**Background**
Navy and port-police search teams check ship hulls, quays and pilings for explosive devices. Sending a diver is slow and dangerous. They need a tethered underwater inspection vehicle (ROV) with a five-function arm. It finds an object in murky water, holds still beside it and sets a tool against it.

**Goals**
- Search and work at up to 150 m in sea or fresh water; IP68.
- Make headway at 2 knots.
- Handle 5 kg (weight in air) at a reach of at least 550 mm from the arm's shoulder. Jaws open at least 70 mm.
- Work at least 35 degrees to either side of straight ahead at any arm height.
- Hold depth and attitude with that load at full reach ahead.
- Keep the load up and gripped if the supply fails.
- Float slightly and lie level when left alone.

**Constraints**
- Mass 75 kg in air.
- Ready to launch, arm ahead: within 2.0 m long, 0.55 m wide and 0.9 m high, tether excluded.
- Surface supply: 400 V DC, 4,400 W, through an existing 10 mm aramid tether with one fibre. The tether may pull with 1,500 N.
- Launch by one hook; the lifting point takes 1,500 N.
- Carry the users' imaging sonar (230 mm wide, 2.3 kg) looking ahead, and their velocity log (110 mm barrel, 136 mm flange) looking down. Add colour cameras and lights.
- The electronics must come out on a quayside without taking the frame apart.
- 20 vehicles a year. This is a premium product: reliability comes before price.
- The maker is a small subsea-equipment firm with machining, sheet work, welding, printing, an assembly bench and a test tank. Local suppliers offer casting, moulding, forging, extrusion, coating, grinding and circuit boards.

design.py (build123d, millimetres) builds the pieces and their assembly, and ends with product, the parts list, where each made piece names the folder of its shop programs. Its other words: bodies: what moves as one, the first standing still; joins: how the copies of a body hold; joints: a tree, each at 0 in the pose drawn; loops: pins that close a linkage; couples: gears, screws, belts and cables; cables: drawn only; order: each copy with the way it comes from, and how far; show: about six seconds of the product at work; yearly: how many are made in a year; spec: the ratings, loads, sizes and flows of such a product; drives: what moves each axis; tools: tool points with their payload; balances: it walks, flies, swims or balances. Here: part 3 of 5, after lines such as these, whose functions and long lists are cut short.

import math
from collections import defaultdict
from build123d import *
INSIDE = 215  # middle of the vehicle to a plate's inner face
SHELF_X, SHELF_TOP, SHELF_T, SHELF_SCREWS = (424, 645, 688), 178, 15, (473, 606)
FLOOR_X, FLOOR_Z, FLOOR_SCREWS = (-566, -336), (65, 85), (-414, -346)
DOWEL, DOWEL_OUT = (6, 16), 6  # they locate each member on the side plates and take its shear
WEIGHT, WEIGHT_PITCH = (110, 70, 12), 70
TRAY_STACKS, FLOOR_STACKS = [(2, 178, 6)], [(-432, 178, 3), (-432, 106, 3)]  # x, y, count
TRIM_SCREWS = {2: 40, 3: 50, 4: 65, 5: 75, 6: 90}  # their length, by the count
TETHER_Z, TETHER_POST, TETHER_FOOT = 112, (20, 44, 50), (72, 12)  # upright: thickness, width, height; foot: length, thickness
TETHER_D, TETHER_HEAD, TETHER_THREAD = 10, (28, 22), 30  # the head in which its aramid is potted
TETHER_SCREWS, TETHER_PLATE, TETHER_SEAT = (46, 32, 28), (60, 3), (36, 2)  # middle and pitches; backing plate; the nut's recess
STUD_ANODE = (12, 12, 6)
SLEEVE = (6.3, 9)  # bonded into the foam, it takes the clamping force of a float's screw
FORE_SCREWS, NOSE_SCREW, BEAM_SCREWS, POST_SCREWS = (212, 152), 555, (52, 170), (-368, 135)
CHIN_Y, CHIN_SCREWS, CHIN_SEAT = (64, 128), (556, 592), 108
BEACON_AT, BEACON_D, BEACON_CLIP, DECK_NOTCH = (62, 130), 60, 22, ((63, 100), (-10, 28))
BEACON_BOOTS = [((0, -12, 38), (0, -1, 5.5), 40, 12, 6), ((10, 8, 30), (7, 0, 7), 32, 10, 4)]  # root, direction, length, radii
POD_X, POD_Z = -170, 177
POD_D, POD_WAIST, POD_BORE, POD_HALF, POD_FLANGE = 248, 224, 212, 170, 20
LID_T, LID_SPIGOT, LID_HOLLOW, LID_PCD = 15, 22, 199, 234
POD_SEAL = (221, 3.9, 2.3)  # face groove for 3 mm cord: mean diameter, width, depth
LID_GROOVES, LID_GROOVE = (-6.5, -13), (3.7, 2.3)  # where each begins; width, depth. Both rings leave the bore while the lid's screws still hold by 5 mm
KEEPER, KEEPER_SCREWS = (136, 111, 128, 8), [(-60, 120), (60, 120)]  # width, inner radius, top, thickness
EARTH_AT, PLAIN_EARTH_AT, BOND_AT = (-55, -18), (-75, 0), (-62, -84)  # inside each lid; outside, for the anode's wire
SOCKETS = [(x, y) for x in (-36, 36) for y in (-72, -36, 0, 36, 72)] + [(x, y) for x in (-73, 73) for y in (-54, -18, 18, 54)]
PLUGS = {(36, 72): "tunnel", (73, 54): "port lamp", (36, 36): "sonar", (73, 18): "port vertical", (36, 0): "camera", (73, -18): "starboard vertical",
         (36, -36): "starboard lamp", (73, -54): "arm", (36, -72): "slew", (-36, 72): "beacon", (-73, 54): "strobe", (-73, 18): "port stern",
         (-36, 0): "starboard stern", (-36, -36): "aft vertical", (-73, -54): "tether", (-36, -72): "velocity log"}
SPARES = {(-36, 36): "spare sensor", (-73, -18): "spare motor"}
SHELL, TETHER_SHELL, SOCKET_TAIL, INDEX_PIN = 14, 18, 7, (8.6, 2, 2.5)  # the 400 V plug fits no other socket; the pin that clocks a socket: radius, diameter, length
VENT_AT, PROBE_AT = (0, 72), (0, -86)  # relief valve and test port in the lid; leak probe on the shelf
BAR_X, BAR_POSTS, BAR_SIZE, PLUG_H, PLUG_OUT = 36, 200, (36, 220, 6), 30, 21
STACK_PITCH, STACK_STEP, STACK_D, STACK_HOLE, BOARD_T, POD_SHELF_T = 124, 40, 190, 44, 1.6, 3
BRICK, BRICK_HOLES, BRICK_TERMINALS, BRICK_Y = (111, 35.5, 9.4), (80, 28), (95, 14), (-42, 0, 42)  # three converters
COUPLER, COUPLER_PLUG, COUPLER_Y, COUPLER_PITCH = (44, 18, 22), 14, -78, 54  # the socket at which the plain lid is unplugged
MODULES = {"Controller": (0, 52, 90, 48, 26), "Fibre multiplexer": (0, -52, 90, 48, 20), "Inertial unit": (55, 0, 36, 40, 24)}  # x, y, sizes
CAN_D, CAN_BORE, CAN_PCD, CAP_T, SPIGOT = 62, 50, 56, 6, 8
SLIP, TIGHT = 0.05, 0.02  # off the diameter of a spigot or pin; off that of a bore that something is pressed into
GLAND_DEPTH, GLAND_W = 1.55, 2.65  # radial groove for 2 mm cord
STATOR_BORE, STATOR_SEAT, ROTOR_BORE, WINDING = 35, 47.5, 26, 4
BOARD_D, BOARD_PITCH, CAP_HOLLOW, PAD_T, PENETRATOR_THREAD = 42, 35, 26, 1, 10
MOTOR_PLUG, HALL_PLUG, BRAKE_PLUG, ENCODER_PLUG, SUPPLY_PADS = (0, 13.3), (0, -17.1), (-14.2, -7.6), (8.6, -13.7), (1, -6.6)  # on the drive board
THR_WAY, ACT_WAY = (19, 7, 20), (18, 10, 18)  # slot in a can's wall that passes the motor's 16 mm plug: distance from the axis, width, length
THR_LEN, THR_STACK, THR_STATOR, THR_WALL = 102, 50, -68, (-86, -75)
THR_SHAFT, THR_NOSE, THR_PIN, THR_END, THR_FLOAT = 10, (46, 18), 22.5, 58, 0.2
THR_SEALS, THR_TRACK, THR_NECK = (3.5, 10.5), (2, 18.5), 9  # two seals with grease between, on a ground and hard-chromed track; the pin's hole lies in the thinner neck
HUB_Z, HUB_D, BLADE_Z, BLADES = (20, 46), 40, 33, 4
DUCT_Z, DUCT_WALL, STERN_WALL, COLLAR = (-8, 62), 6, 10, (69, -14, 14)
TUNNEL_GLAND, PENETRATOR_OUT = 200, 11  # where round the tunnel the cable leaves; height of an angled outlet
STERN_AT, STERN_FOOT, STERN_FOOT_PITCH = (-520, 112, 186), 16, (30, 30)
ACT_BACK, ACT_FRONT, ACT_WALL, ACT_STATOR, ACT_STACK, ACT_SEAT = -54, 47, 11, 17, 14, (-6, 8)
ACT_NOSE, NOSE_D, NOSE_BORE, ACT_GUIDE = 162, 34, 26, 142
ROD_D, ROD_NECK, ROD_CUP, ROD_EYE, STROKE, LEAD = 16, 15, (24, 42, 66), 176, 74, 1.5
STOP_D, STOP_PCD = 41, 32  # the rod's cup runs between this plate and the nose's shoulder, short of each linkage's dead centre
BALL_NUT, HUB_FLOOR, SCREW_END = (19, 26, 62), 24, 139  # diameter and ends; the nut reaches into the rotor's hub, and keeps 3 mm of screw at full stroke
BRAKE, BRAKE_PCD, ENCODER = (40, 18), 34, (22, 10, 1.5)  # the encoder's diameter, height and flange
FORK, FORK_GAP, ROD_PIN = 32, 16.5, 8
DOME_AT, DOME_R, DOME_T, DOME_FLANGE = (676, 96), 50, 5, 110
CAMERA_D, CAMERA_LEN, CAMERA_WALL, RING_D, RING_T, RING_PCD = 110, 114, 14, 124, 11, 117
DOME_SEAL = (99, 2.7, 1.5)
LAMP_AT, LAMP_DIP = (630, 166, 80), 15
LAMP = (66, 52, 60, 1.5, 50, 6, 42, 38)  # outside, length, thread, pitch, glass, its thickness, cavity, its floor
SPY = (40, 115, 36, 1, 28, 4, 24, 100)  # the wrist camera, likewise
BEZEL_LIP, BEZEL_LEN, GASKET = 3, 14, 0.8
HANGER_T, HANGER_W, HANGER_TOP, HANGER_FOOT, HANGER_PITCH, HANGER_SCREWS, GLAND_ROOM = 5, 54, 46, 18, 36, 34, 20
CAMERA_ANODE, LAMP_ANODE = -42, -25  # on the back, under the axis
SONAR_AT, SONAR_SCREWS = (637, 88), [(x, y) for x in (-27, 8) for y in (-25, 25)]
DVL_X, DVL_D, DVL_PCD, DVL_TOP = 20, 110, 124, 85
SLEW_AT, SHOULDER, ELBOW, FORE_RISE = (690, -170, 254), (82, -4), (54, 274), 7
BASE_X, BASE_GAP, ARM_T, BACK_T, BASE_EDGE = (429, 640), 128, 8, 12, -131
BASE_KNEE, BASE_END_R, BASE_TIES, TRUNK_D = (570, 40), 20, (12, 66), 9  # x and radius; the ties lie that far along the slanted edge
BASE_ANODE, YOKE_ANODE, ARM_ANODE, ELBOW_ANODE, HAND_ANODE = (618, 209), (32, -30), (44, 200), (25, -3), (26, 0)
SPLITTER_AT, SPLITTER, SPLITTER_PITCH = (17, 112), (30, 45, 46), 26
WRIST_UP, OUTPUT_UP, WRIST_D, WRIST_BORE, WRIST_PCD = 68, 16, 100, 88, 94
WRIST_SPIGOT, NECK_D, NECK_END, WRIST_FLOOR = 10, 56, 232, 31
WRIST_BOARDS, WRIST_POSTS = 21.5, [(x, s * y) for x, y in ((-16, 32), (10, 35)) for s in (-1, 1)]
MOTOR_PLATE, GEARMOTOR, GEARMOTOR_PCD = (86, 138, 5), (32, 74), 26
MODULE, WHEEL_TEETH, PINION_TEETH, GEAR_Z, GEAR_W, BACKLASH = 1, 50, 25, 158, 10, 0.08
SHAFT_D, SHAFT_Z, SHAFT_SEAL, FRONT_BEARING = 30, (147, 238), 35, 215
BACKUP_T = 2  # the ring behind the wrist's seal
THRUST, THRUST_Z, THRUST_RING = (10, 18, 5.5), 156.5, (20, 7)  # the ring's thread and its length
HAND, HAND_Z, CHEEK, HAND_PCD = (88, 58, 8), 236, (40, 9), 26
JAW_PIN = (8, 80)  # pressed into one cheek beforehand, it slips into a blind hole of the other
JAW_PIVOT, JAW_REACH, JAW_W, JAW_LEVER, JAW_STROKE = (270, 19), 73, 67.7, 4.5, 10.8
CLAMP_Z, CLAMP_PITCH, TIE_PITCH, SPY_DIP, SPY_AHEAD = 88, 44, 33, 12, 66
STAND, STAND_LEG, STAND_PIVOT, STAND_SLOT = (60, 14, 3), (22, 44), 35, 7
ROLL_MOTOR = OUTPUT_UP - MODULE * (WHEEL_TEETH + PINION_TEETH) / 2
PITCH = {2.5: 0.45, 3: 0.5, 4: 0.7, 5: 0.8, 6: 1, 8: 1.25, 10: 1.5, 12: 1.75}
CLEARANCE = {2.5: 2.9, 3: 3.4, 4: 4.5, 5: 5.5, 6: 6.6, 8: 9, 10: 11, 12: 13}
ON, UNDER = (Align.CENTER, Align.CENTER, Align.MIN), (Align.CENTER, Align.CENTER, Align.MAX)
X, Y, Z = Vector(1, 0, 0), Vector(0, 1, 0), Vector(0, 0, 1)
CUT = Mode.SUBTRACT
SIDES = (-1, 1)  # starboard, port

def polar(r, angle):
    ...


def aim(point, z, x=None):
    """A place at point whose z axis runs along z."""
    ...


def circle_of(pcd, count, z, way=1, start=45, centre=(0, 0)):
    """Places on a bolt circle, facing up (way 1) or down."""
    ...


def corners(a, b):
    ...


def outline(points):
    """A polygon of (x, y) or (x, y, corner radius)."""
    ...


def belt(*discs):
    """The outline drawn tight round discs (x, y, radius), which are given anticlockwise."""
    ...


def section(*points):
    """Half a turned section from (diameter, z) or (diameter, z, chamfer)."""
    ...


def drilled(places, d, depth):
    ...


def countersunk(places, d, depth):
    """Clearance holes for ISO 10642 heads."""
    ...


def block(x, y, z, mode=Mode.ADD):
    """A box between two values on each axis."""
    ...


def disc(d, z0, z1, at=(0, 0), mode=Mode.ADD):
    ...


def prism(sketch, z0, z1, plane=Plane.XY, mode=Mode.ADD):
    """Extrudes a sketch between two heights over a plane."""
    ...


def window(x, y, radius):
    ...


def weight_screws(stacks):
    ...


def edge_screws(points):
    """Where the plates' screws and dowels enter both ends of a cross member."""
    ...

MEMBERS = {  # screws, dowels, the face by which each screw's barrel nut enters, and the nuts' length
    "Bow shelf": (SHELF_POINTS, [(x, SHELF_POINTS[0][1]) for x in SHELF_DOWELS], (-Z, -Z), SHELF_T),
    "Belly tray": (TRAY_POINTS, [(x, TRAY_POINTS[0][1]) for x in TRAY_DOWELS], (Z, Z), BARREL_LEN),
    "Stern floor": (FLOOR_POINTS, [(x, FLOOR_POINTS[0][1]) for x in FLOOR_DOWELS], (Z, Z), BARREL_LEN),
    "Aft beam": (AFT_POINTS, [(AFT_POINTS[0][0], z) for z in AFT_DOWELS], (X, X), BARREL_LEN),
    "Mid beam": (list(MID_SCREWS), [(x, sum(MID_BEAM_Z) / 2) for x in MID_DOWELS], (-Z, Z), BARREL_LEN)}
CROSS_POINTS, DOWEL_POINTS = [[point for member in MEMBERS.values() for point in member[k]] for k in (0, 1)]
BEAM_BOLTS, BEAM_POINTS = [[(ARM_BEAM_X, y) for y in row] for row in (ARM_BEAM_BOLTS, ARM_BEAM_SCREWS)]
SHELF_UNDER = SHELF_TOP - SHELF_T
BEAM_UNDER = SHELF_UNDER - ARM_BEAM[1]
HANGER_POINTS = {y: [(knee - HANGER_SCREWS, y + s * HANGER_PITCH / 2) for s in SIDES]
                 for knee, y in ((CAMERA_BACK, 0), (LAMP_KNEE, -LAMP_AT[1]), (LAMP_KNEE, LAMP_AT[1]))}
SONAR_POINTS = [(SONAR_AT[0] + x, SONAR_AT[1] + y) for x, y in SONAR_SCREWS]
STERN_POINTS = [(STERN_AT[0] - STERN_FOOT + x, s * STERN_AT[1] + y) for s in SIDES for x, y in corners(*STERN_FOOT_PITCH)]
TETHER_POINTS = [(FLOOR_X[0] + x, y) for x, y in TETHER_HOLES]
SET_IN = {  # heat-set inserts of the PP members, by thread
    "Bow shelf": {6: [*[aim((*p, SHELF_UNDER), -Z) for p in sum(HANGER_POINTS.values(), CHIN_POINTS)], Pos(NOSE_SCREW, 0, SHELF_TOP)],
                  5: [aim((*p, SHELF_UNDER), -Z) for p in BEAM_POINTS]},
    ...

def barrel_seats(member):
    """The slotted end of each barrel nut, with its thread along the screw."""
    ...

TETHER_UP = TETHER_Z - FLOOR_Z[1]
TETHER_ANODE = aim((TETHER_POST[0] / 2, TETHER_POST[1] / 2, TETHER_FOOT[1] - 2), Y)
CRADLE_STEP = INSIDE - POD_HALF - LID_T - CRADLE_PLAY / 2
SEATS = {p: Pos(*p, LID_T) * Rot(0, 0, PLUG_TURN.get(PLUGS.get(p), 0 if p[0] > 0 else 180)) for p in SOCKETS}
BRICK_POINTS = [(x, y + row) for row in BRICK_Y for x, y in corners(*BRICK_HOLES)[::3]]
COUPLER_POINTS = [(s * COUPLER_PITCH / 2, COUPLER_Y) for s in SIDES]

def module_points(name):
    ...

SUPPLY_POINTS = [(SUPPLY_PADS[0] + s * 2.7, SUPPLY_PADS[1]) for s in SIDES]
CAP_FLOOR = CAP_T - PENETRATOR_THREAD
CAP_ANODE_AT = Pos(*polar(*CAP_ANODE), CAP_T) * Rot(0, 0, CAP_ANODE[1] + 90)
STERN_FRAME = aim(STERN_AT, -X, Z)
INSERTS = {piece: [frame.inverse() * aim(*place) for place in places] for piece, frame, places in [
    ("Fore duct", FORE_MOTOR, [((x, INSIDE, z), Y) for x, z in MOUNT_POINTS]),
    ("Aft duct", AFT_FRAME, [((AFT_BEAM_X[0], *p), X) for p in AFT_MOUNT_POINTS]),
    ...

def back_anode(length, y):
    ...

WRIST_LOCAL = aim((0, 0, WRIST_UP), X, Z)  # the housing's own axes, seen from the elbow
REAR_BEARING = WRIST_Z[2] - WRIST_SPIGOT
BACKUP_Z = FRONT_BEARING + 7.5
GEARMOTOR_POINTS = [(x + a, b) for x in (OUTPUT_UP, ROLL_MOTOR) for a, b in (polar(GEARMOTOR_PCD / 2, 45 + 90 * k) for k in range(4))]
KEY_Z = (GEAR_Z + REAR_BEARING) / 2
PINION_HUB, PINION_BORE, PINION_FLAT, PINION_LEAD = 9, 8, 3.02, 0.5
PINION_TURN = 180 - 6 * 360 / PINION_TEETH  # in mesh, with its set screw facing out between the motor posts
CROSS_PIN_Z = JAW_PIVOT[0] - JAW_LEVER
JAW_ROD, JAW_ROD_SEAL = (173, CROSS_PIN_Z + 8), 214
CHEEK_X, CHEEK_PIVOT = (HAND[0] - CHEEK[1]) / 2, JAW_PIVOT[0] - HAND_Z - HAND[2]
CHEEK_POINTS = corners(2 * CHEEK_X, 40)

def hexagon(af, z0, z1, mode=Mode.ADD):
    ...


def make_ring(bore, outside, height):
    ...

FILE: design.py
def make_stud_anode():
    af, height, stud = STUD_ANODE
    with BuildPart() as anode:
        hexagon(af, 0, height)
        disc(4, -stud, 0)
    return anode.part


def make_thermal_pad():
    with BuildPart() as pad:
        add(make_ring(CAP_HOLLOW, BOARD_D, PAD_T))
        drilled(circle_of(BOARD_PITCH, 2, PAD_T, 1, 0), 2.7, PAD_T)
    return pad.part


def make_sleeve(length):
    return make_ring(SLEEVE[0], SLEEVE[1] - SLIP, length)


def make_ring_terminal(d):
    with BuildPart() as lug:
        disc(2 * d, 0, 0.8)
        block((-2, 2), (0, d + 9), (0, 0.8))
        block((-2, 2), (d + 3, d + 9), (0, 4))
        disc(d + 0.3, 0, 0.8, mode=CUT)
    return lug.part


def make_penetrator(angled):
    with BuildPart() as gland:
        disc(10, -PENETRATOR_THREAD, 0)
        hexagon(14, 0, 5)
        revolve(section((0, 5), (13, 5), (13, 17, 1.5), (0, 17)), Axis.Z)
        if angled:
            with Locations(aim((0, 0, PENETRATOR_OUT), X)):
                Cylinder(5, 12, align=ON)
        disc(6, -PENETRATOR_THREAD, 2, mode=CUT)
    return gland.part


def make_tether_termination():
    """The head bears on the post at z = 0; the nut runs on over the bend restrictor."""
    d, length = TETHER_HEAD
    with BuildPart() as end:
        revolve(section((TETHER_D, -length), (d, -length, 2), (d, 0, 0.5), (20, 0), (20, TETHER_THREAD, 0.8), (18, TETHER_THREAD), (13, 110, 1), (TETHER_D, 110)), Axis.Z)
    return end.part


BRAKE_BACK = -ACT_WALL - BRAKE[1]


def make_ball_screw():
    with BuildPart() as screw:
        revolve(section((0, BRAKE_BACK), (6, BRAKE_BACK, 0.4), (6, -ACT_WALL), (8, -ACT_WALL), (8, ACT_SEAT[1]), (8.02, ACT_SEAT[1] + 1), (8.02, HUB_FLOOR),
                        (10, HUB_FLOOR), (10, SCREW_END, 0.5), (0, SCREW_END)), Axis.Z)
        block((2.5, 4), (-3, 3), (BRAKE_BACK, -ACT_WALL), CUT)  # flat for the brake's hub
    return screw.part


def make_ball_nut():
    (d, back, front), shoulder = BALL_NUT, ROD_CUP[1]
    with BuildPart() as nut:
        revolve(section((10.1, back), (d, back, 0.5), (d, shoulder), (18, shoulder), (18, shoulder + 16), (16.5, shoulder + 16), (16.5, front), (10.1, front)), Axis.Z)
        for s in SIDES:  # flats for a spanner
            block((s * 8.5, s * d), (-d, d), (back, back + 8), CUT)
    return nut.part


def make_brake():
    d, length = BRAKE
    with BuildPart() as brake:
        revolve(section((12, 0), (d, 0), (d, length, 0.5), (12, length), (12, 7), (29, 7), (29, 3), (12, 3)), Axis.Z)
        drilled(circle_of(BRAKE_PCD, 3, length, 1, 60), CLEARANCE[2.5], length)
    return brake.part


def make_brake_disc():
    with BuildPart() as rotor:
        disc(10.5, 1, 9)
        disc(28, 3.1, 6.9)
        with BuildSketch() as bore:
            Circle(3.01)
            with Locations((3.52, 0)):
                Rectangle(2, 8, mode=CUT)
        prism(bore.sketch, 1, 9, mode=CUT)
    return rotor.part


def make_encoder():
    """Its three lugs lie under the brake's screws."""
    d, height, t = ENCODER
    screws = circle_of(BRAKE_PCD, 3, t, 1, 60)
    with BuildPart() as encoder:
        revolve(section((12, 0), (d, 0), (d, height, 0.5), (0, height), (0, 3), (12, 3)), Axis.Z)
        for screw in screws:
            prism(belt((0, 0, d / 2 - 0.5), (screw.position.X, screw.position.Y, 3)), 0, t)
        disc(12, 0, t, mode=CUT)
        drilled(screws, CLEARANCE[2.5], t)
    return encoder.part


def make_encoder_magnet():
    with BuildPart() as hub:
        revolve(section((6.05, -5), (10, -5), (10, 2, 0.3), (0, 2), (0, 0), (6.05, 0)), Axis.Z)
    return hub.part


def make_gear_motor(brake=0):
    d, length = GEARMOTOR[0], GEARMOTOR[1] + brake
    with BuildPart() as motor:
        revolve(section((0, -length), (d - 4, -length, 1), (d - 4, 8 - length), (d - 1, 8 - length), (d - 1, -38), (d, -38), (d, 0, 0.5),
                        (16 - SLIP, 0), (16 - SLIP, 2), (8.05, 2), (8.05, -10), (0, -10)), Axis.Z)
        drilled(circle_of(GEARMOTOR_PCD, 4, 0), 3, 7)
    return motor.part


def make_roll_motor_shaft():
    end = GEAR_Z + GEAR_W - 1 - MOTOR_PLATE[1]
    with BuildPart() as shaft:
        disc(7.98, -10, end)
        block((-4, 4), (3, 4), (9, end), CUT)
    return shaft.part


def make_jaw_motor_shaft():
    with BuildPart() as shaft:
        disc(7.98, -10, 9.5)
        for s in SIDES:
            block((-4, 4), (s * 1.5, s * 4), (2.5, 9.5), CUT)
    return shaft.part


def make_parallel_key():
    with BuildPart() as key:
        with BuildSketch():
            SlotOverall(12, 5)
        extrude(amount=5)
    return key.part


def make_set_screw():
    with BuildPart() as screw:
        revolve(section((0, 0), (4, 0, 0.3), (4, -6, 0.7), (0, -6)), Axis.Z)
        hexagon(2, -2, 0, CUT)
    return screw.part


def make_socket(shell):
    r, d, length = INDEX_PIN
    with BuildPart() as socket:
        revolve(section((0, -LID_T - SOCKET_TAIL), (12, -LID_T - SOCKET_TAIL, 0.8), (12, 0), (0, 0)), Axis.Z)
        disc(d, -length, 0, at=(r, 0))
        hexagon(shell + 4, 0, 5)
        disc(shell, 5, 15)
        block((shell / 2 - 1, shell), (-1.5, 1.5), (6, 15), CUT)  # keyway
    return socket.part


def make_socket_nut():
    with BuildPart() as nut:
        add(make_ring(12, 16, 5))
        block((-8, 8), (-1, 1), (3.5, 5), CUT)  # for a tube key
    return nut.part


def make_plug(shell, outlet=True):
    with BuildPart() as plug:
        revolve(section((shell, 6), (shell + 8, 6, 0.5), (shell + 8, PLUG_H, 1.5), (shell + 1, PLUG_H), (shell + 1, PLUG_H - 2), (0, PLUG_H - 2), (0, 15), (shell, 15)), Axis.Z)
        block((shell / 2 - 0.9, shell / 2 + 1), (-1.4, 1.4), (6, 15))  # key
        if outlet:
            with Locations(aim((0, 0, PLUG_OUT), X)):
                Cylinder(shell / 4 + 2, shell, align=ON)
    return plug.part


def make_relief_valve():
    with BuildPart() as valve:
        disc(10, -LID_T, 0)
        hexagon(16, 0, 6)
        revolve(section((0, 6), (14, 6), (14, 16, 1), (0, 16)), Axis.Z)
        disc(4, -LID_T, 4, mode=CUT)
    return valve.part


def make_leak_probe():
    with BuildPart() as probe:
        prism(window((-12, 12), (-4, 4), 2), 0, 3)
        for s in SIDES:  # its two electrodes
            with Locations(aim((s * 8, 0, 1.5), Y)):
                Cylinder(0.8, 17, align=ON)
        drilled([Pos(0, 0, 3)], CLEARANCE[3], 3)
    return probe.part


def make_depth_sensor():
    with BuildPart() as sensor:
        disc(12, -LID_T, 0)
        hexagon(18, 0, 7)
        revolve(section((3, 7), (16, 7), (16, 16, 1), (3, 16)), Axis.Z)
    return sensor.part


def make_power_converter():
    with BuildPart() as brick:
        prism(window((-BRICK[0] / 2, BRICK[0] / 2), (-BRICK[1] / 2, BRICK[1] / 2), 3), 0, BRICK[2])
        drilled([Pos(x, y, BRICK[2]) for x, y in corners(*BRICK_HOLES)[1:3]], CLEARANCE[3], BRICK[2])
        for point in corners(*BRICK_TERMINALS):
            disc(5, BRICK[2], BRICK[2] + 6, at=point)
    return brick.part


def make_coupler_socket():
    length, width, height = COUPLER
    with BuildPart() as socket:
        prism(window((-length / 2, length / 2), (-width / 2, width / 2), 2), 0, height)
        prism(window((-COUPLER_PITCH / 2 - 4, COUPLER_PITCH / 2 + 4), (-4, 4), 3), 0, 3)
        drilled([Pos(s * COUPLER_PITCH / 2, 0, 3) for s in SIDES], CLEARANCE[3], 3)
    return socket.part


def make_coupler_plug():
    length, width, height = COUPLER
    with BuildPart() as plug:
        prism(window((1 - length / 2, length / 2 - 1), (1 - width / 2, width / 2 - 1), 2), height, height + COUPLER_PLUG)
    return plug.part


def make_module(name):
    length, width, height = MODULES[name][2:]
    with BuildPart() as module:
        prism(window((-length / 2, length / 2), (-width / 2, width / 2), 3), 0, height)
        prism(window((-length / 2 - 9, length / 2 + 9), (-8, 8), 3), 0, 3)
        drilled([Pos(s * (length / 2 + 5), 0, 3) for s in SIDES], CLEARANCE[3], 3)
    return module.part


def make_imaging_sonar():
    with BuildPart() as sonar:
        with BuildSketch() as fan:
            with BuildLine():
                Polyline((11, 115), (-57, 40), (-57, -40), (11, -115))
                ThreePointArc((11, -115), (67, 0), (11, 115))
            make_face()
            fillet(fan.vertices(), 6)
        extrude(amount=60)
        chamfer(sonar.edges().group_by(Axis.Z)[-1], 2)
        prism(belt((8, -80, 12), (0, 0, 48)), 60, 66)
        prism(belt((8, 80, 12), (0, 0, 48)), 60, 66)
        revolve(section((0, 66), (86, 66), (86, 94, 2), (0, 94)), Axis.Z)
        for s in SIDES:
            disc(16, 66, 70, at=(8, s * 80))
        with Locations(aim((-57, 0, 30), -X)):
            Cylinder(9, 30, align=ON)  # connector
        drilled([aim((x, y, 0), -Z) for x, y in SONAR_SCREWS], 6, 18)
    return sonar.part


def make_velocity_log():
    with BuildPart() as log:
        revolve(section((0, -34), (40, -34), (DVL_D, -20), (DVL_D, 0), (DVL_PCD + 12, 0), (DVL_PCD + 12, 8), (DVL_D, 8), (DVL_D, DVL_TOP, 3), (0, DVL_TOP)), Axis.Z)
        for k in range(4):  # transducers
            with Locations(aim((*polar(37, 90 * k), -27), (*polar(0.37, 90 * k), -0.93))):
                Cylinder(15, 4)
        drilled(circle_of(DVL_PCD, 4, 8), CLEARANCE[5], 8)
        disc(20, DVL_TOP, DVL_TOP + 20)
    return log.part


def make_tilt_unit():
    floor = CAMERA_WALL - CAMERA_LEN
    with BuildPart() as base:
        disc(70, floor, floor + 4)
        disc(20, floor, floor + 4, mode=CUT)
        for s in SIDES:
            prism(belt((0, 0, 9), (0, floor + 14, 12)), s * 21, s * 25, Plane.YZ)
        block((-21, 21), (-12, 12), (-62, -38))  # tilt servo
        drilled([aim((30, 0, 0), X)], 6.05, 60)
        drilled(circle_of(56, 2, floor + 4, 1, 90), CLEARANCE[3], 4)
    return base.part


def make_tilt_camera():
    with BuildPart() as head:
        prism(window((-20.8, 20.8), (-18, 18), 4), -22, 14)
        revolve(section((0, 14), (32, 14), (32, 36, 1.5), (22, 36), (20, 33), (0, 34)), Axis.Z)
        with Locations(aim((0, 0, 0), X)):
            Cylinder(3, 50)
    return head.part

def make_can_insert(sizes, mouth):
    """The light engine or camera module that fills a glazed can."""
    glass_t, cavity, floor = sizes[5:]
    top = -BEZEL_LIP - glass_t - GASKET
    with BuildPart() as insert:
        revolve(section((0, -floor), (cavity - 0.3, -floor, 0.5), (cavity - 0.3, top), (cavity - 5, top), (mouth, top - cavity / 3), (0, top - cavity / 3)), Axis.Z)
    return insert.part


def make_band(d, width, t, lump):
    """A band drawn tight round a tube along z and the strip that lies on it at +x."""
    strip = (d / 2 + STAND[2] - 0.01, STAND[1] / 2 - 0.01)
    loop = lambda r: belt((0, 0, d / 2 + r), (strip[0], -strip[1], 0.02 + r), (*strip, 0.02 + r))
    with BuildPart() as band:
        prism(loop(t), -width / 2, width / 2)
        prism(loop(0), -width / 2, width / 2, mode=CUT)
        with Locations(Rot(0, 0, 52) * Pos(d / 2 + 0.2, 0, 0)):
            Box(lump, 1.8 * lump, width, align=(Align.MIN, Align.CENTER, Align.CENTER))  # worm housing or ratchet
            with Locations((lump / 2 + 0.3, 0, 0)):
                Cylinder(0.42 * lump, 2.8 * lump, rotation=(90, 0, 0))
    return band.part


def make_base_tie():
    """Through a hole in the base plate, round its edge and the arm's cable."""
    loop = lambda t: belt((-5.9, -ARM_T / 2, 0.02 + t), (TRUNK_D / 2, 0, TRUNK_D / 2 + t), (-5.9, ARM_T / 2, 0.02 + t))
    with BuildPart() as tie:
        prism(loop(1), -1.8, 1.8)
        block((-6, 0), (ARM_T / 2 + 0.5, ARM_T / 2 + 5), (-3, 3))  # ratchet
        prism(loop(0), -1.8, 1.8, mode=CUT)
    return tie.part


def make_cable_splitter():
    w, h, t = SPLITTER
    with BuildPart() as splitter:
        prism(window((-w / 2, w / 2), (-h / 2, h / 2), 4), 0, t)
        drilled([aim((0, s * SPLITTER_PITCH / 2, 0), -Z) for s in SIDES], 5, 11)
    return splitter.part


def make_shackle_pin():
    with BuildPart() as pin:
        disc(6, -12, 12)
        disc(9, 12, 14)
        block((-4.5, 4.5), (-1.5, 1.5), (14, 22))
    return pin.part


def make_shackle():
    """Its pin is the z axis and its bow points along x."""
    with BuildPart() as shackle:
        for s in SIDES:
            disc(12, s * 6, s * 12)
        with BuildLine(Plane.XZ):
            Line((0, -9), (25, -9))
            ThreePointArc((25, -9), (34, 0), (25, 9))
            Line((25, 9), (0, 9))
        with BuildSketch(Plane.YZ.shift_origin((0, 0, -9))):
            Circle(2.9)
        sweep()
        disc(6, -12, 12, mode=CUT)
    return shackle.part


def make_acoustic_beacon():
    with BuildPart() as beacon:
        revolve(Plane.XZ * outline([(0, -56), (20, -56, 8), (BEACON_D / 2, -32, 20), (BEACON_D / 2, 22, 20), (21, 50, 8), (0, 50)]), Axis.Z)
        for root, way, length, *radii in BEACON_BOOTS:
            with Locations(aim(root, way)):
                Cone(*radii, length, align=ON)
    return beacon.part


def make_beacon_clip():
    r, tab = BEACON_D / 2, BEACON_CLIP - BEACON_AT[0]
    with BuildPart() as clip:
        disc(BEACON_D + 2, -3, 3)
        block((tab, 0), (-r - 1, -r + 1), (-3, 3))
        block((tab - 7, tab + 7), (-r - 1, -r + 1), (-7, 7))
        disc(BEACON_D, -3, 3, mode=CUT)
        drilled([aim((tab, 1 - r, 0), Y)], CLEARANCE[6], 2)
    return clip.part


def make_anode():
    with BuildPart() as anode:
        revolve(section((0, 0), (32, 0), (28, 5), (0, 5)), Axis.Z)
        countersunk([Pos(0, 0, 5)], 6, 5)
    return anode.part


# ---------------------------------------------------------------- where each copy goes, and in what order
# Every thread in metal that has no lock nut or set screw goes together with thread locker, which is not listed as a join
PLACES, BODIES, JOINS, ORDER = defaultdict(list), defaultdict(list, hull=[]), [], []
JOINTS, LOOPS, COUPLES, DRIVES, CABLES = [], [], [], [], []
HERE = Location()
SCREWS = {"ISO4762": "Cap screw", "ISO7380": "Button screw", "ISO10642": "Countersunk screw"}
CAP, BUTTON, FLUSH = SCREWS


def xyz(vector):
    return [round(v, 4) for v in Vector(vector)]


def spot(frame, *point):
    return (frame * Pos(*point)).position


def heading(frame, way=Z):
    return spot(frame, *way) - frame.position


def level(z, way=1):
    """A place on the z axis, facing up or down."""
    return aim((0, 0, z), Z * way, X)


class Bench:
    """A group that is built aside on axes of its own; it notes each copy's place, body and step."""

    def __init__(self, name, frame=HERE, body="hull"):
        self.name, self.frame, self.body, self.steps = name, frame, body, []

    def aside(self, name, place=HERE, body=None):
        return Bench(f"{self.name} {name}", self.frame * place, body or self.body)

    def copy(self, piece, place=HERE, body=None):
        PLACES[piece].append(self.frame * place)
        BODIES[body or self.body].append(f"{piece}-{len(PLACES[piece])}")
        return BODIES[body or self.body][-1]

    def step(self, names, way, travel, **words):
        self.steps.append({"put": names, "from": xyz(heading(self.frame, way)), "travel": travel, **words} if self.steps else {"put": names})

    def put(self, piece, place=HERE, way=None, travel=40, body=None, join=None, **words):
        """One copy; it comes along its own z axis unless a way is given. join is (other copy, kind)."""
        name = self.copy(piece, place, body)
        self.step([name], way or heading(place), travel, **words)
        if join:
            JOINS.append([name, *join])
        return name

    def several(self, piece, places, travel=40, body=None):
        """Copies that come along their own z axes, one step for each direction."""
        sides = defaultdict(list)
        for place in places:
            sides[tuple(xyz(heading(place)))].append(self.copy(piece, place, body))
        for way, names in sides.items():
            self.step(names, way, travel)
        return sum(sides.values(), [])

    def screws(self, kind, d, length, places, washer=None, body=None):
        if washer:
            self.several(washer[0], places, length + 10, body)
            places = [place * Pos(0, 0, washer[1]) for place in places]
        return self.several(f"{SCREWS[kind]} M{d}x{length}", places, length + 10, body)

    def bearing(self, piece, place, way, travel, turning):
        rings = [self.copy(f"{piece} outer ring", place), self.copy(f"{piece} inner ring", place, turning)]
        self.step(rings, way, travel)
        return rings

    def add(self, group, way, travel):
        ORDER.append({"group": group.name, "steps": group.steps})
        self.step([f"@{group.name}"], way, travel)

    def seat(self, group, off, way, travel):
        """A group that is brought beside its place and then pushed home on its dowels; off is the way back from them."""
        ORDER.append({"group": group.name, "steps": group.steps})
        self.steps.append({"put": [f"@{group.name}"], "path": [xyz(off * (DOWEL_OUT + 1)), xyz(way * travel)]})

    def joint(self, name, moves, at=(0, 0, 0), axis=Z, kind="hinge", on=None, **words):
        JOINTS.append({"name": name, "type": kind, "on": on or self.body, "moves": moves, "at": xyz(spot(self.frame, *at)),
                       "axis": xyz(heading(self.frame, axis)), **words})

    def lead(self, d, *corners, finish="black rubber"):
        CABLES.append({"d": d, "finish": finish, "through": run(self.body, d, [(*spot(self.frame, x, y, z), *radius) for x, y, z, *radius in corners])})


def run(body, d, corners):
    """Points and directions of a cable that is laid from corner to corner; a corner is (x, y, z, radius), the radius being 16 diameters if left out, and less where its legs are too short."""
    radii = [[*p, 16 * d][3] for p in corners]
    corners = [Vector(*list(p)[:3]) for p in corners]
    legs = [b - a for a, b in zip(corners, corners[1:])]
    ways = [leg.normalized() for leg in legs]
    turns = [0, *[math.tan(math.radians(a.get_angle(b) / 2)) for a, b in zip(ways, ways[1:])], 0]
    points = [(corners[0], ways[0])]
    for k in range(1, len(legs)):
        cut = turns[k] * min(radii[k], *[0.96 * legs[j].length / (turns[j] + turns[j + 1]) for j in (k - 1, k)])
        points += [(corners[k] - ways[k - 1] * cut, ways[k - 1]), (corners[k] + ways[k] * cut, ways[k])]
    return [[body, xyz(point), xyz(way)] for point, way in [*points, (corners[-1], ways[-1])]]


WIDE_M6, WIDE_M5 = ("Wide washer M6", 1.6), ("Wide washer M5", 1)
CORES = ("red plastic", "black plastic")  # 48 V and its return
OUTLETS = {}  # where each motor's cable leaves its end cap


def close_can(can, back, stator, spin, way):
    """End cap with the drive board and an anode, and the leads from the penetrator to the board and on, past way, to the stator."""
    cap = can.aside("end cap", level(back, -1) * Rot(0, 0, 90))
    cap.put("End cap")
    cap.put("Can O-ring", Pos(0, 0, -SPIGOT / 2), -Z, 15)
    cap.put("Angled penetrator", Pos(0, 0, CAP_T) * Rot(0, 0, -90 - spin), travel=20)
    cap.put("Thermal pad", level(-SPIGOT, -1), travel=10)
    cap.put("Drive board", level(-SPIGOT - PAD_T, -1), travel=10)
    cap.screws(CAP, 2.5, 8, circle_of(BOARD_PITCH, 2, -SPIGOT - PAD_T - BOARD_T, -1, 0))
    for s, (x, y), finish in zip(SIDES, SUPPLY_POINTS, CORES):  # the bus pair runs with them
        cap.lead(1.5, (s, 0, CAP_T + 2), (s, 0, CAP_FLOOR - 1, 5), (x, -y, -SPIGOT - PAD_T), finish=finish)
    can.add(cap, -Z, 30)
    can.screws(CAP, 3, 12, circle_of(CAN_PCD, 4, back - CAP_T, -1))
    can.put("Stud anode", can.frame.inverse() * cap.frame * CAP_ANODE_AT, travel=20)
    top, (x, y) = back + SPIGOT + PAD_T + BOARD_T, way
    can.lead(3, (MOTOR_PLUG[1] + 5, y / 2, top + 1), (x, y, top + 9), (x, y, stator - WINDING), finish="white plastic")  # phases
    can.lead(1.5, (HALL_PLUG[1] + 2, 0, top + 1), (-12, -13, top + 3.6), (8, -18, top + 3.6), (x, -y, top + 3.6, 4.5), (x, -y, stator - WINDING), finish="grey plastic")  # Hall sensors
    OUTLETS[can.name] = can.frame * Pos(0, 0, back - CAP_T - PENETRATOR_OUT) * Rot(0, 0, spin) * aim((12, 0, 0), X)
    return top


def with_inserts(name, frame, piece, sleeves=()):
    printed = Bench(f"{name} duct", frame)
    host = printed.put(piece)
    pressed(printed, "Insert M6", host, INSERTS[piece])
    pressed(printed, "Limiter", host, sleeves)
    return printed


def thruster(name, frame, duct, propeller, rpm, spin):
    unit, turning = Bench(name, frame), f"{name} rotor"
    can = unit.put("Thruster body")
    rear = unit.bearing("Thruster bearing", Pos(0, 0, THR_WALL[1] - 8), Z, 100, turning)
    stator = unit.put("Thruster stator", Pos(0, 0, THR_STATOR), travel=90, join=(can, "glue"))
    spindle = unit.aside("spindle")
    shaft = spindle.put("Propeller shaft", body=turning)
    rotor = spindle.put("Thruster rotor", Pos(0, 0, THR_STATOR), -Z, 80, turning, (shaft, "glue"))
    front = spindle.bearing("Thruster bearing", Pos(0, 0, -SPIGOT), Z, 80, turning)
    unit.add(spindle, Z, 100)
    nose = unit.aside("seal cap")
    cap = nose.put("Seal cap")
    nose.put("Can O-ring", Pos(0, 0, -SPIGOT / 2), -Z, 15)
    for z in THR_SEALS:
        nose.put("Propeller shaft seal", Pos(0, 0, z), travel=20, join=(cap, "press"))
    unit.add(nose, Z, 80)
    unit.screws(CAP, 3, 12, circle_of(CAN_PCD, 4, CAP_T))
    close_can(unit, -THR_LEN, THR_STATOR, spin, (THR_WAY[0], 4))
    JOINS.extend([[rear[0], can, "press"], [front[0], cap, "press"], [rear[1], shaft, "press"], [front[1], shaft, "press"]])
    unit.put("Drive pin", aim((-12, 0, THR_PIN), X), body=turning, join=(shaft, "press"))
    unit.add(with_inserts(name, frame, duct, circle_of(CAN_PCD, 4, COLLAR[2], 1, 0)), Z, 270)
    unit.screws(CAP, 3, 14, circle_of(CAN_PCD, 4, COLLAR[2] + 1, 1, 0))
    unit.put(propeller, travel=60, body=turning)
    unit.put("Washer M8", Pos(0, 0, HUB_Z[1]), body=turning)
    unit.put("Lock nut M8", Pos(0, 0, HUB_Z[1] + 1.6), body=turning)
    unit.joint(name, turning)
    DRIVES.append({"joint": name, "by": [stator, rotor], "rated": 1.5, "peak": 1.65, "speed": 6 * rpm})
    return unit


def actuator(name, on, pushes, trunnion_at, eye_at, axis, spin, **rating):
    """Swings on its trunnions in the link on, and its rod pushes the link pushes with 2030 N, or 2800 N at the 7.3 A to which its drive board holds the current.
    The brake slips at the same force, so a blow on the arm does not dent the screw."""
    along = eye_at - trunnion_at
    out = Pos(0, 0, along.length - ROD_EYE)
    case, rod, turning = f"{name} actuator", f"{name} rod", f"{name} rotor"
    unit = Bench(case, aim(trunnion_at, along, axis.cross(along)), case)
    can = unit.put("Actuator body")
    rings = [unit.bearing("Actuator bearing", Pos(0, 0, ACT_SEAT[0] + 7 * k), Z, 70, turning) for k in range(2)]
    unit.put("Bore circlip", Pos(0, 0, ACT_SEAT[1]), travel=50, join=(can, "snap"))
    stator = unit.put("Actuator stator", Pos(0, 0, ACT_STATOR), travel=50, join=(can, "glue"))
    JOINS.extend([outer, can, "press"] for outer, _ in rings)
    ram = unit.aside("ram")
    guide = ram.put("Actuator nose")
    ram.put("Can O-ring", Pos(0, 0, ACT_FRONT - SPIGOT / 2), -Z, 15)
    ram.put("Rod bush", Pos(0, 0, ACT_GUIDE), travel=30, join=(guide, "press"))
    ram.put("Rod seal", Pos(0, 0, ACT_GUIDE + 12), travel=20)
    tube = ram.put("Actuator rod", out, -Z, 240, rod)
    ram.put("Eye bush", out * aim((0, -6, ROD_EYE), Y), travel=25, body=rod, join=(tube, "press"))
    ram.put("Rod stop", level(ROD_CUP[1], -1), travel=15)
    ram.screws(FLUSH, 3, 10, circle_of(STOP_PCD, 4, ACT_FRONT - SPIGOT, -1))
    spindle = ram.aside("spindle", body=turning)  # the screw stands on its own end while the hub is pressed on, so the balls carry nothing
    screw, nut = spindle.copy("Ball screw"), spindle.copy("Ball nut", out, rod)
    spindle.step([screw, nut], -Z, 120)
    hub = spindle.aside("hub")
    carrier = hub.put("Rotor hub", join=(screw, "press"))
    rotor = hub.put("Actuator rotor", Pos(0, 0, ACT_STATOR), join=(carrier, "glue"))
    spindle.add(hub, -Z, 70)
    ram.add(spindle, -Z, 120)  # a spanner reaches the nut's flats with the rod drawn in and the screw run out
    unit.add(ram, Z, 90)
    unit.screws(CAP, 3, 12, circle_of(CAN_PCD, 4, ACT_FRONT + CAP_T))
    unit.put("Thin nut M8x1", level(ACT_SEAT[0], -1), travel=60, body=turning)
    unit.step([unit.copy("Brake", level(-ACT_WALL, -1)), unit.copy("Brake disc", level(-ACT_WALL, -1), turning)], -Z, 60)
    magnet = unit.copy("Encoder magnet", level(BRAKE_BACK, -1), turning)
    unit.step([unit.copy("Encoder", level(BRAKE_BACK, -1)), magnet], -Z, 40)
    JOINS.append([magnet, screw, "glue"])
    unit.screws(CAP, 2.5, 25, circle_of(BRAKE_PCD, 3, BRAKE_BACK - ENCODER[2], -1, 60))
    top = close_can(unit, ACT_BACK, ACT_STATOR, spin, polar(21.8, 12.5))
    brake, encoder = [Vector(y, -x, top) for x, y in (BRAKE_PLUG, ENCODER_PLUG)]
    unit.lead(1.5, brake, (brake.X, brake.Y, BRAKE_BACK), finish="grey plastic")
    unit.lead(1.5, encoder, (0.7 * encoder.X, 0.7 * encoder.Y, BRAKE_BACK - ENCODER[1] + 2), finish="grey plastic")
    for s in SIDES:
        unit.put("Trunnion", aim((0, s * CAN_D / 2, 0), Y * s), travel=20, join=(can, "press"))
    unit.joint(case, case, axis=Y, on=on, range=[-20, 20])
    unit.joint(rod, rod, kind="slide", range=[round(ROD_EYE - along.length, 2), round(ROD_EYE + STROKE - along.length, 2)])
    unit.joint(turning, turning)
    LOOPS.append({"between": [rod, pushes], "at": xyz(eye_at), "axis": xyz(axis)})
    COUPLES.append({"follows": turning, "drive": rod, "ratio": -360 / LEAD, "between": [screw, nut], "unit": True})
    DRIVES.append({"joint": name, "by": [stator, rotor], "brake": True, **rating})
    return unit


def pin_rod(bench, place, body):
    """The pin through a fork and an actuator's eye; place is the middle of the fork."""
    pin = bench.put("Rod pin", place * Pos(0, 0, FORK / 2), travel=45, body=body)
    bench.put("E-clip", place * Pos(0, 0, -FORK / 2 - 1.1), heading(place, -X), 15, body, (pin, "snap"))


def pin_pivot(bench, piece, place, half):
    bench.put(piece, place * Pos(0, 0, -half), travel=2 * half + 10)
    bench.screws(BUTTON, 5, 10, [place * level(s * half, s) for s in SIDES], WIDE_M5)


def pressed(bench, piece, host, places):
    JOINS.extend([name, host, "press"] for name in bench.several(piece, places, 20))


def member(bench, piece):
    """A cross member with its inserts, dowels and barrel nuts."""
    host, (_, dowels, _, length) = bench.put(piece), MEMBERS[piece]
    for d, places in SET_IN[piece].items():
        pressed(bench, f"Insert M{d}", host, places)
    pressed(bench, "Frame dowel", host, [place * Pos(0, 0, DOWEL_OUT - DOWEL[1]) for place in edge_screws(dowels)])
    bench.several(f"Barrel nut {length}", barrel_seats(piece), 25)


def glazed(bench, kind, sizes, insert):
    """A lamp or the wrist camera."""
    can = bench.put(f"{kind} body")
    bench.put("Penetrator", level(-sizes[1], -1), travel=20)
    bench.put(insert, travel=sizes[1] + 10, join=(can, "glue"))
    bench.put(f"{kind} gasket", Pos(0, 0, -BEZEL_LIP - sizes[5] - (1 + GASKET) / 2))
    bench.put(f"{kind} glass", Pos(0, 0, -BEZEL_LIP - sizes[5]))
    bench.put(f"{kind} O-ring", Pos(0, 0, -BEZEL_LIP - GLAND_W / 2))
    bench.put(f"{kind} bezel")
    bench.lead(3, (0, 0, -sizes[1] - 1.5), (0, 0, -sizes[7]), finish="red plastic")
    return can


# ---- pod
POD = aim((POD_X, 0, POD_Z), Y, X)
LID, PLAIN_LID = POD * level(-POD_HALF, -1), POD * level(POD_HALF)  # the connector lid's y is up, the plain lid's down
SOCKET_OF = {name: p for p, name in (PLUGS | SPARES).items()}
FEEDS = {  # outlets of a distribution board by their angle: fuse in amperes, and the socket that each feeds from the first board and from the second
    -160: (10, "slew", "spare motor"), -120: (2, "starboard lamp", "velocity log"), -80: (20, "arm", None), -40: (15, "starboard vertical", "aft vertical"),
    0: (2, "camera", "spare sensor"), 40: (15, "port vertical", "port stern"), 80: (2, "port lamp", "beacon"), 120: (2, "sonar", "strobe"), 160: (15, "tunnel", "starboard stern")}
FEED_R = 70
INLETS, LINK_PLUGS = [polar(32, a) for a in (180, 250)], [polar(r, 180) for r in (FEED_R, 86)]  # the link's plug under the board, and the one on top
DEPTH_PLUG, MODULE_PLUGS = polar(FEED_R, 340), [polar(FEED_R, a) for a in (100, 260, 20)]
SOCKET_AT = {}


def pod_lid_group(piece, frame):
    lid = Bench(piece.lower(), frame)
    plate = lid.put(piece)
    for z in LID_GROOVES[::-1]:
        lid.put("Pod O-ring", Pos(0, 0, z + LID_GROOVE[0] / 2), -Z, 30)
    for place in circle_of(LID_PCD, 2, LID_T - 8, 1, 90):
        lid.put("Lid dowel", place, travel=20, join=(plate, "press"))
    return lid


def earth_stud(lid, place):
    lid.put("Earth lug", place)
    lid.screws(CAP, 4, 8, [place * Pos(0, 0, 0.8)], ("Lock washer M4", 0.5))


def cradle_at(side, end):
    return aim((POD_X, side * INSIDE, POD_Z), Y * -side, X * end)


def keep_pod(bench, cradle):
    face = CRADLE_STEP - KEEPER[3]
    bench.put("Pod keeper", cradle * Pos(0, 0, face), heading(cradle, -Z), 60)
    bench.screws(CAP, 5, 20, [cradle * aim((*p, face), -Z) for p in KEEPER_SCREWS])


def build_pod():
    pod = Bench("pod", POD)
    pod.put("Pod tube")
    lid = pod_lid_group("Connector lid", LID)
    tether = SOCKET_OF["tether"]
    lid.several("Bulkhead socket", [SEATS[p] for p in SOCKETS if p != tether])
    lid.put("Tether socket", SEATS[tether])
    lid.several("Socket nut", [Pos(*p) * level(0, -1) for p in SOCKETS])
    lid.put("Depth sensor", Pos(0, 0, LID_T))
    lid.put("Relief valve", Pos(*VENT_AT, LID_T))
    earth_stud(lid, Pos(*EARTH_AT) * level(0, -1))
    earth_stud(lid, Pos(*BOND_AT, LID_T) * Rot(0, 0, 90))
    posts, z = corners(STACK_PITCH, STACK_PITCH), 0
    for piece, t in (("Distribution board", BOARD_T), ("Distribution board", BOARD_T), ("Pod shelf", POD_SHELF_T)):
        lid.several("Standoff M4x40", [Pos(*p) * level(z, -1) for p in posts])
        z -= STACK_STEP + t
        lid.put(piece, Pos(0, 0, z), -Z)
    lid.screws(CAP, 4, 10, [Pos(*p) * level(z, -1) for p in posts])
    for name, (x, y, *_) in MODULES.items():
        lid.put(name, Pos(x, y) * level(z, -1))
        lid.screws(CAP, 3, 6, [Pos(*p) * level(z - 3, -1) for p in module_points(name)])
    lid.put("Leak probe", Pos(*PROBE_AT) * level(z, -1))
    lid.screws(CAP, 3, 6, [Pos(*PROBE_AT) * level(z - 3, -1)])
    back = pod_lid_group("Plain lid", PLAIN_LID)
    back.several("Power converter", [Pos(0, y) * level(0, -1) for y in BRICK_Y])
    back.screws(CAP, 3, 16, [Pos(*p) * level(-BRICK[2], -1) for p in BRICK_POINTS])
    back.step([back.copy(f"Coupler {half}", Pos(0, COUPLER_Y) * level(0, -1)) for half in ("socket", "plug")], -Z, 40)
    back.screws(CAP, 3, 10, [Pos(*p) * level(-3, -1) for p in COUPLER_POINTS])
    earth_stud(back, Pos(*PLAIN_EARTH_AT) * level(0, -1))
    for s, group in zip(SIDES, (lid, back)):
        pod.put("Pod face O-ring", level(s * (POD_HALF - POD_SEAL[2] / 2), s))
        pod.add(group, Z * s, 200)
        pod.screws(FLUSH, 5, 30, circle_of(LID_PCD, 8, s * (POD_HALF + LID_T), s, 22.5))
    face = POD.inverse() * LID
    pod.several("Cable plug", [face * SEATS[p] for p in PLUGS if p != tether])
    pod.put("Tether plug", face * SEATS[tether])
    pod.several("Blank plug", [face * SEATS[p] for p in SPARES])
    pod.several("Standoff M4x30", [face * Pos(*p, LID_T) for p in corners(2 * BAR_X, BAR_POSTS)])
    SOCKET_AT.update({name: LID * SEATS[p] * aim((TETHER_SHELL if p == tether else SHELL, 0, PLUG_OUT), X) for p, name in PLUGS.items()})
    return pod


# ---- bow
def sleeved(bench, foam, points, low, high):
    for name in bench.several(f"Float sleeve {high - low:g}", [Pos(*p, low) for p in points], 170):
        JOINS.append([name, foam, "glue"])


def build_bow():
    bow = Bench("bow")
    member(bow, "Bow shelf")
    bow.put("Arm beam", way=-Z)
    bow.screws(CAP, 5, 30, [aim((*p, BEAM_UNDER), -Z) for p in BEAM_POINTS])
    bow.several("Base spacer", [Pos(*p, SHELF_UNDER) for p in BEAM_BOLTS])
    bow.put("Imaging sonar", Pos(*SONAR_AT, SHELF_TOP))
    bow.screws(FLUSH, 6, 30, [aim((*p, SHELF_UNDER), -Z) for p in SONAR_POINTS])
    camera = Bench("dome camera", aim((DOME_AT[0], 0, DOME_AT[1]), X, Y))
    floor = CAMERA_WALL - CAMERA_LEN
    camera.put("Camera housing")
    camera.put("Penetrator", level(-CAMERA_LEN, -1))
    tilt = [camera.copy("Tilt unit"), camera.copy("Tilt camera", body="camera head")]
    camera.step(tilt, Z, 120)
    camera.screws(CAP, 3, 10, circle_of(56, 2, floor + 4, 1, 90))
    camera.put("Dome O-ring", Pos(0, 0, -DOME_SEAL[2] / 2), travel=60)
    camera.put("Dome", travel=60)
    camera.put("Dome ring", travel=70)
    camera.screws(CAP, 3, 16, circle_of(RING_PCD, 6, RING_T, 1, 0))
    camera.lead(4, (0, 0, -CAMERA_LEN - 1.5), (0, 0, -62), finish="red plastic")
    camera.joint("camera tilt", "camera head", axis=X, range=[-45, 45])
    DRIVES.append({"joint": "camera tilt", "by": tilt, "rated": 0.2, "peak": 0.5, "speed": 60})
    cans = [(camera, "Camera hanger", CAMERA_LEN, CAMERA_ANODE, 0)]
    for s, side in zip(SIDES, ("starboard", "port")):
        lamp = Bench(f"{side} lamp", Pos(LAMP_AT[0], s * LAMP_AT[1], LAMP_AT[2]) * Rot(0, LAMP_DIP, 0) * aim((0, 0, 0), X, Y))
        glazed(lamp, "Lamp", LAMP, "LED light engine")
        cans.append((lamp, "Lamp hanger", LAMP[1], LAMP_ANODE, s * LAMP_AT[1]))
    for can, piece, length, anode, y in cans:
        can.put("Stud anode", back_anode(length, anode), travel=20)
        can.put(piece, Pos(0, 0, -length), -Z)
        can.screws(CAP, 4, 12, circle_of(HANGER_PITCH, 2, -length - HANGER_T, -1, 0))
        bow.add(can, -Z, 60)
        bow.screws(CAP, 6, 20, [aim((*p, SHELF_UNDER - HANGER_T), -Z) for p in HANGER_POINTS[y]])
        OUTLETS[can.name] = can.frame * level(-length - 17, -1)
    for s, side in zip(SIDES, ("starboard", "port")):
        y = s * sum(CHIN_Y) / 2
        chin = Bench(f"{side} chin float")
        sleeved(chin, chin.put("Chin float", Pos(0, y, 0)), [(x, y) for x in CHIN_SCREWS], CHIN_SEAT, SHELF_UNDER)
        bow.add(chin, -Z, 140)
        bow.screws(CAP, 6, 70, [aim((x, y, CHIN_SEAT), -Z) for x in CHIN_SCREWS], WIDE_M6)
    return bow


# ---- stern
def trim(bench, stacks, z, way):
    for x, y, count in stacks:
        for k in range(count):
            bench.put("Trim weight", Pos(x, y) * level(z + way * k * WEIGHT[2], way))
        bench.screws(CAP, 6, TRIM_SCREWS[count], [Pos(*p) * level(z + way * count * WEIGHT[2], way) for p in weight_screws([(x, y, count)])])


def build_stern():
    stern = Bench("stern")
    under = lambda points: [aim((*p, FLOOR_Z[0]), -Z) for p in points]
    member(stern, "Stern floor")
    post = Pos(FLOOR_X[0], 0, FLOOR_Z[1])
    stern.put("Tether post", post)
    stern.put("Stud anode", post * TETHER_ANODE, travel=20)
    stern.put("Tether plate", under([(FLOOR_X[0] + TETHER_SCREWS[0], 0)])[0])
    stern.screws(CAP, 6, 35, [place * Pos(0, 0, TETHER_PLATE[1]) for place in under(TETHER_POINTS)])
    stern.put("Tether termination", post * aim((TETHER_POST[0], 0, TETHER_UP), -X), Z)
    stern.put("Thin nut M20x1.5", post * aim((TETHER_SEAT[1], 0, TETHER_UP), -X), travel=100)
    for s, side, hand in zip(SIDES, ("starboard", "port"), ("Right", "Left")):
        frame = Pos(0, (s - 1) * STERN_AT[1], 0) * STERN_FRAME
        stern.add(thruster(f"{side} stern", frame, "Stern duct", f"{hand} stern propeller", 2300, 90 * s), Z, 80)
    stern.screws(FLUSH, 6, 30, under(STERN_POINTS))
    posts = [(POST_SCREWS[0], s * POST_SCREWS[1]) for s in SIDES]
    stern.several("Float post", [Pos(*p, FLOOR_Z[1]) for p in posts])
    stern.screws(FLUSH, 6, 35, under(posts))
    trim(stern, FLOOR_STACKS, FLOOR_Z[0], -1)
    return stern


# ---- arm
SHOULDER_AT = Vector(SLEW_AT) + Vector(SHOULDER[0], 0, SHOULDER[1])
UPPER_ARM = Pos(SHOULDER_AT) * Rot(90, 0, 0)  # its y is up, its z to starboard
FOREARM = Pos(spot(UPPER_ARM, *ELBOW)) * Rot(0, -FORE_RISE, 0)
WRIST = FOREARM * WRIST_LOCAL
STAND_AT = aim((WRIST_D / 2, 0, CLAMP_Z), X, Z)
SPY_PIVOT = STAND_AT * Pos(0, 0, STAND_PIVOT) * Rot(0, SPY_DIP, 0)
SPY_AT = SPY_PIVOT * aim((SPY_AHEAD, 0, STAND_PIVOT + SPY[0] / 2), X, -Z)


def build_hand(arm):
    """The rod is screwed in before jaws and cheeks come; for each cheek's screws the hand is rolled to bring them clear of the housing."""
    hand = arm.aside("hand", Pos(OUTPUT_UP, 0, 0), "hand")
    hand.steps, face = arm.steps, HAND_Z + HAND[2]
    hand.put("Hand plate", Pos(0, 0, HAND_Z), travel=30)
    hand.screws(FLUSH, 3, 12, circle_of(HAND_PCD, 6, face, 1, 0))
    grip = hand.aside("grip", body="jaw rod")
    rod = grip.put("Jaw rod")
    grip.put("Jaw rod O-ring", Pos(0, 0, JAW_ROD_SEAL), -Z, 50)
    grip.put("Cross pin", aim((-17.5, 0, CROSS_PIN_Z), X), join=(rod, "press"))
    hand.add(grip, Z, 90)
    hand.put("Stud anode", Pos(*HAND_ANODE, face), travel=20)
    for s, side in zip(SIDES, ("port", "starboard")):
        jaw = hand.aside(f"{side} jaw", aim((0, s * JAW_PIVOT[1], JAW_PIVOT[0]), X * -s, Z), f"{side} jaw")
        pressed(jaw, "Jaw bush", jaw.put("Jaw"), [level(k * JAW_W / 2, k) for k in SIDES])
        hand.add(jaw, X * -s, 70)
        jaw.joint(jaw.body, jaw.body, on="hand", range=[0, 35])
        LOOPS.append({"between": [jaw.body, "jaw rod"], "type": "slot", "at": xyz(spot(hand.frame, 0, 0, CROSS_PIN_Z)), "axis": xyz(heading(hand.frame, X)),
                      "along": xyz(heading(jaw.frame, Vector(JAW_LEVER, JAW_PIVOT[1]).normalized()))})
    for s in SIDES:
        cheek = hand.aside(f"cheek {s}", aim((s * CHEEK_X, 0, face), X * -s, Y * -s))
        pressed(cheek, "Jaw pin", cheek.put("Hand cheek"), [Pos(JAW_PIVOT[1], CHEEK_PIVOT, CHEEK_X - JAW_PIN[1] / 2)])
        hand.add(cheek, X * s, 90)
        hand.screws(CAP, 4, 16, [aim((x, y, HAND_Z), -Z) for x, y in CHEEK_POINTS if s * x > 0])
    hand.joint("roll", "hand", on="forearm")
    hand.joint("jaw", "jaw rod", kind="slide", range=[0, JAW_STROKE])
    hand.joint("jaw screw", "jaw screw", range=[-360 * JAW_STROKE / PITCH[10], 0])
    COUPLES.append({"follows": "jaw", "drive": "jaw screw", "ratio": -PITCH[10] / 360, "between": [rod, "Jaw screw-1"]})

def build_wrist_drive():
    drive = Bench("wrist drive", WRIST, "forearm")
    axis = lambda z=0: Pos(OUTPUT_UP, 0, z)
    cap = drive.put("Wrist front cap")
    rings = [drive.bearing("Wrist bearing", axis(z), Z * s, 30, "hand") for s, z in zip(SIDES, (REAR_BEARING, FRONT_BEARING))]
    JOINS.extend([outer, cap, "press"] for outer, _ in rings)
    pinion_at = Pos(ROLL_MOTOR, 0, 0) * Rot(0, 0, PINION_TURN)
    gear = drive.aside("pinion", pinion_at)  # it stands on its hub while the inner ring is pressed on
    pinion = gear.put("Roll pinion", body="roll pinion")
    outer, inner = gear.bearing("Pinion bearing", Pos(0, 0, REAR_BEARING), Z, 20, "roll pinion")
    drive.add(gear, -Z, 30)  # a split plate behind the teeth presses the outer ring in, flush with the cap
    JOINS.extend([[outer, cap, "press"], [inner, pinion, "press"]])
    drive.put("Wrist shaft", axis(), travel=100, body="hand")
    drive.put("Backup ring", axis(BACKUP_Z), travel=25)
    drive.put("Wrist seal", axis(BACKUP_Z + BACKUP_T), travel=25, join=(cap, "press"))
    drive.put("Wrist O-ring", Pos(0, 0, REAR_BEARING + WRIST_SPIGOT / 2), -Z, 50)
    drive.put("Parallel key", axis() * aim((SHAFT_D / 2 - 3, 0, KEY_Z), X, Z), body="hand")
    wheel = drive.put("Roll wheel", axis(), -Z, body="hand")
    for k in (1, 0):  # a thrust bearing on each side of the screw's collar
        z = THRUST_Z + k * (THRUST[2] + 4)
        washers = [drive.copy("Thrust bearing housing washer", axis(z + k * THRUST[2] / 2), "hand"),
                   drive.copy("Thrust bearing shaft washer", axis(z + (1 - k) * THRUST[2] / 2), "jaw screw")]
        drive.step(washers, -Z, 30)
        if k:
            drive.put("Jaw screw", axis(), -Z, 70, "jaw screw")
    drive.put("Thrust ring", axis(), -Z, 30, "hand")
    drive.put("Shaft nut", axis(), -Z, 30, "hand")
    drive.put("Set screw M4x6", axis() * aim((0, SHAFT_D / 2 + 6, GEAR_Z - 3.5), Y), travel=15, body="hand")
    drive.several("Motor post", [aim((*p, REAR_BEARING), -Z) for p in WRIST_POSTS])
    motors = drive.aside("motors")
    face = MOTOR_PLATE[1]
    motors.put("Motor plate", Pos(0, 0, face))
    units = []
    for name, place, body in (("Roll", pinion_at, "roll pinion"), ("Jaw", axis(), "jaw screw")):
        units.append([motors.copy(f"{name} gear motor", Pos(spot(place, 0, 0, face))), motors.copy(f"{name} motor shaft", place * Pos(0, 0, face), body)])
        motors.step(units[-1], -Z, 50)
    motors.screws(FLUSH, 3, 10, [Pos(*p, face + MOTOR_PLATE[2]) for p in GEARMOTOR_POINTS])
    drive.add(motors, -Z, 50)
    drive.screws(CAP, 4, 45, [aim((*p, face), -Z) for p in WRIST_POSTS], ("Washer M4", 0.8))
    drive.put("Set screw M4x6", pinion_at * aim((0, 9, GEAR_Z - PINION_HUB / 2), Y), travel=15, body="roll pinion")
    drive.joint("roll pinion", "roll pinion", (ROLL_MOTOR, 0, 0))
    COUPLES.append({"follows": "roll pinion", "drive": "roll", "ratio": -WHEEL_TEETH / PINION_TEETH, "between": [pinion, wheel]})
    DRIVES.append({"joint": "roll", "by": units[0], "brake": True, "rated": 11, "peak": 15, "speed": 60})
    DRIVES.append({"joint": "jaw screw", "by": units[1], "rated": 2, "peak": 2.5, "speed": 480, "with": "roll"})
    return drive
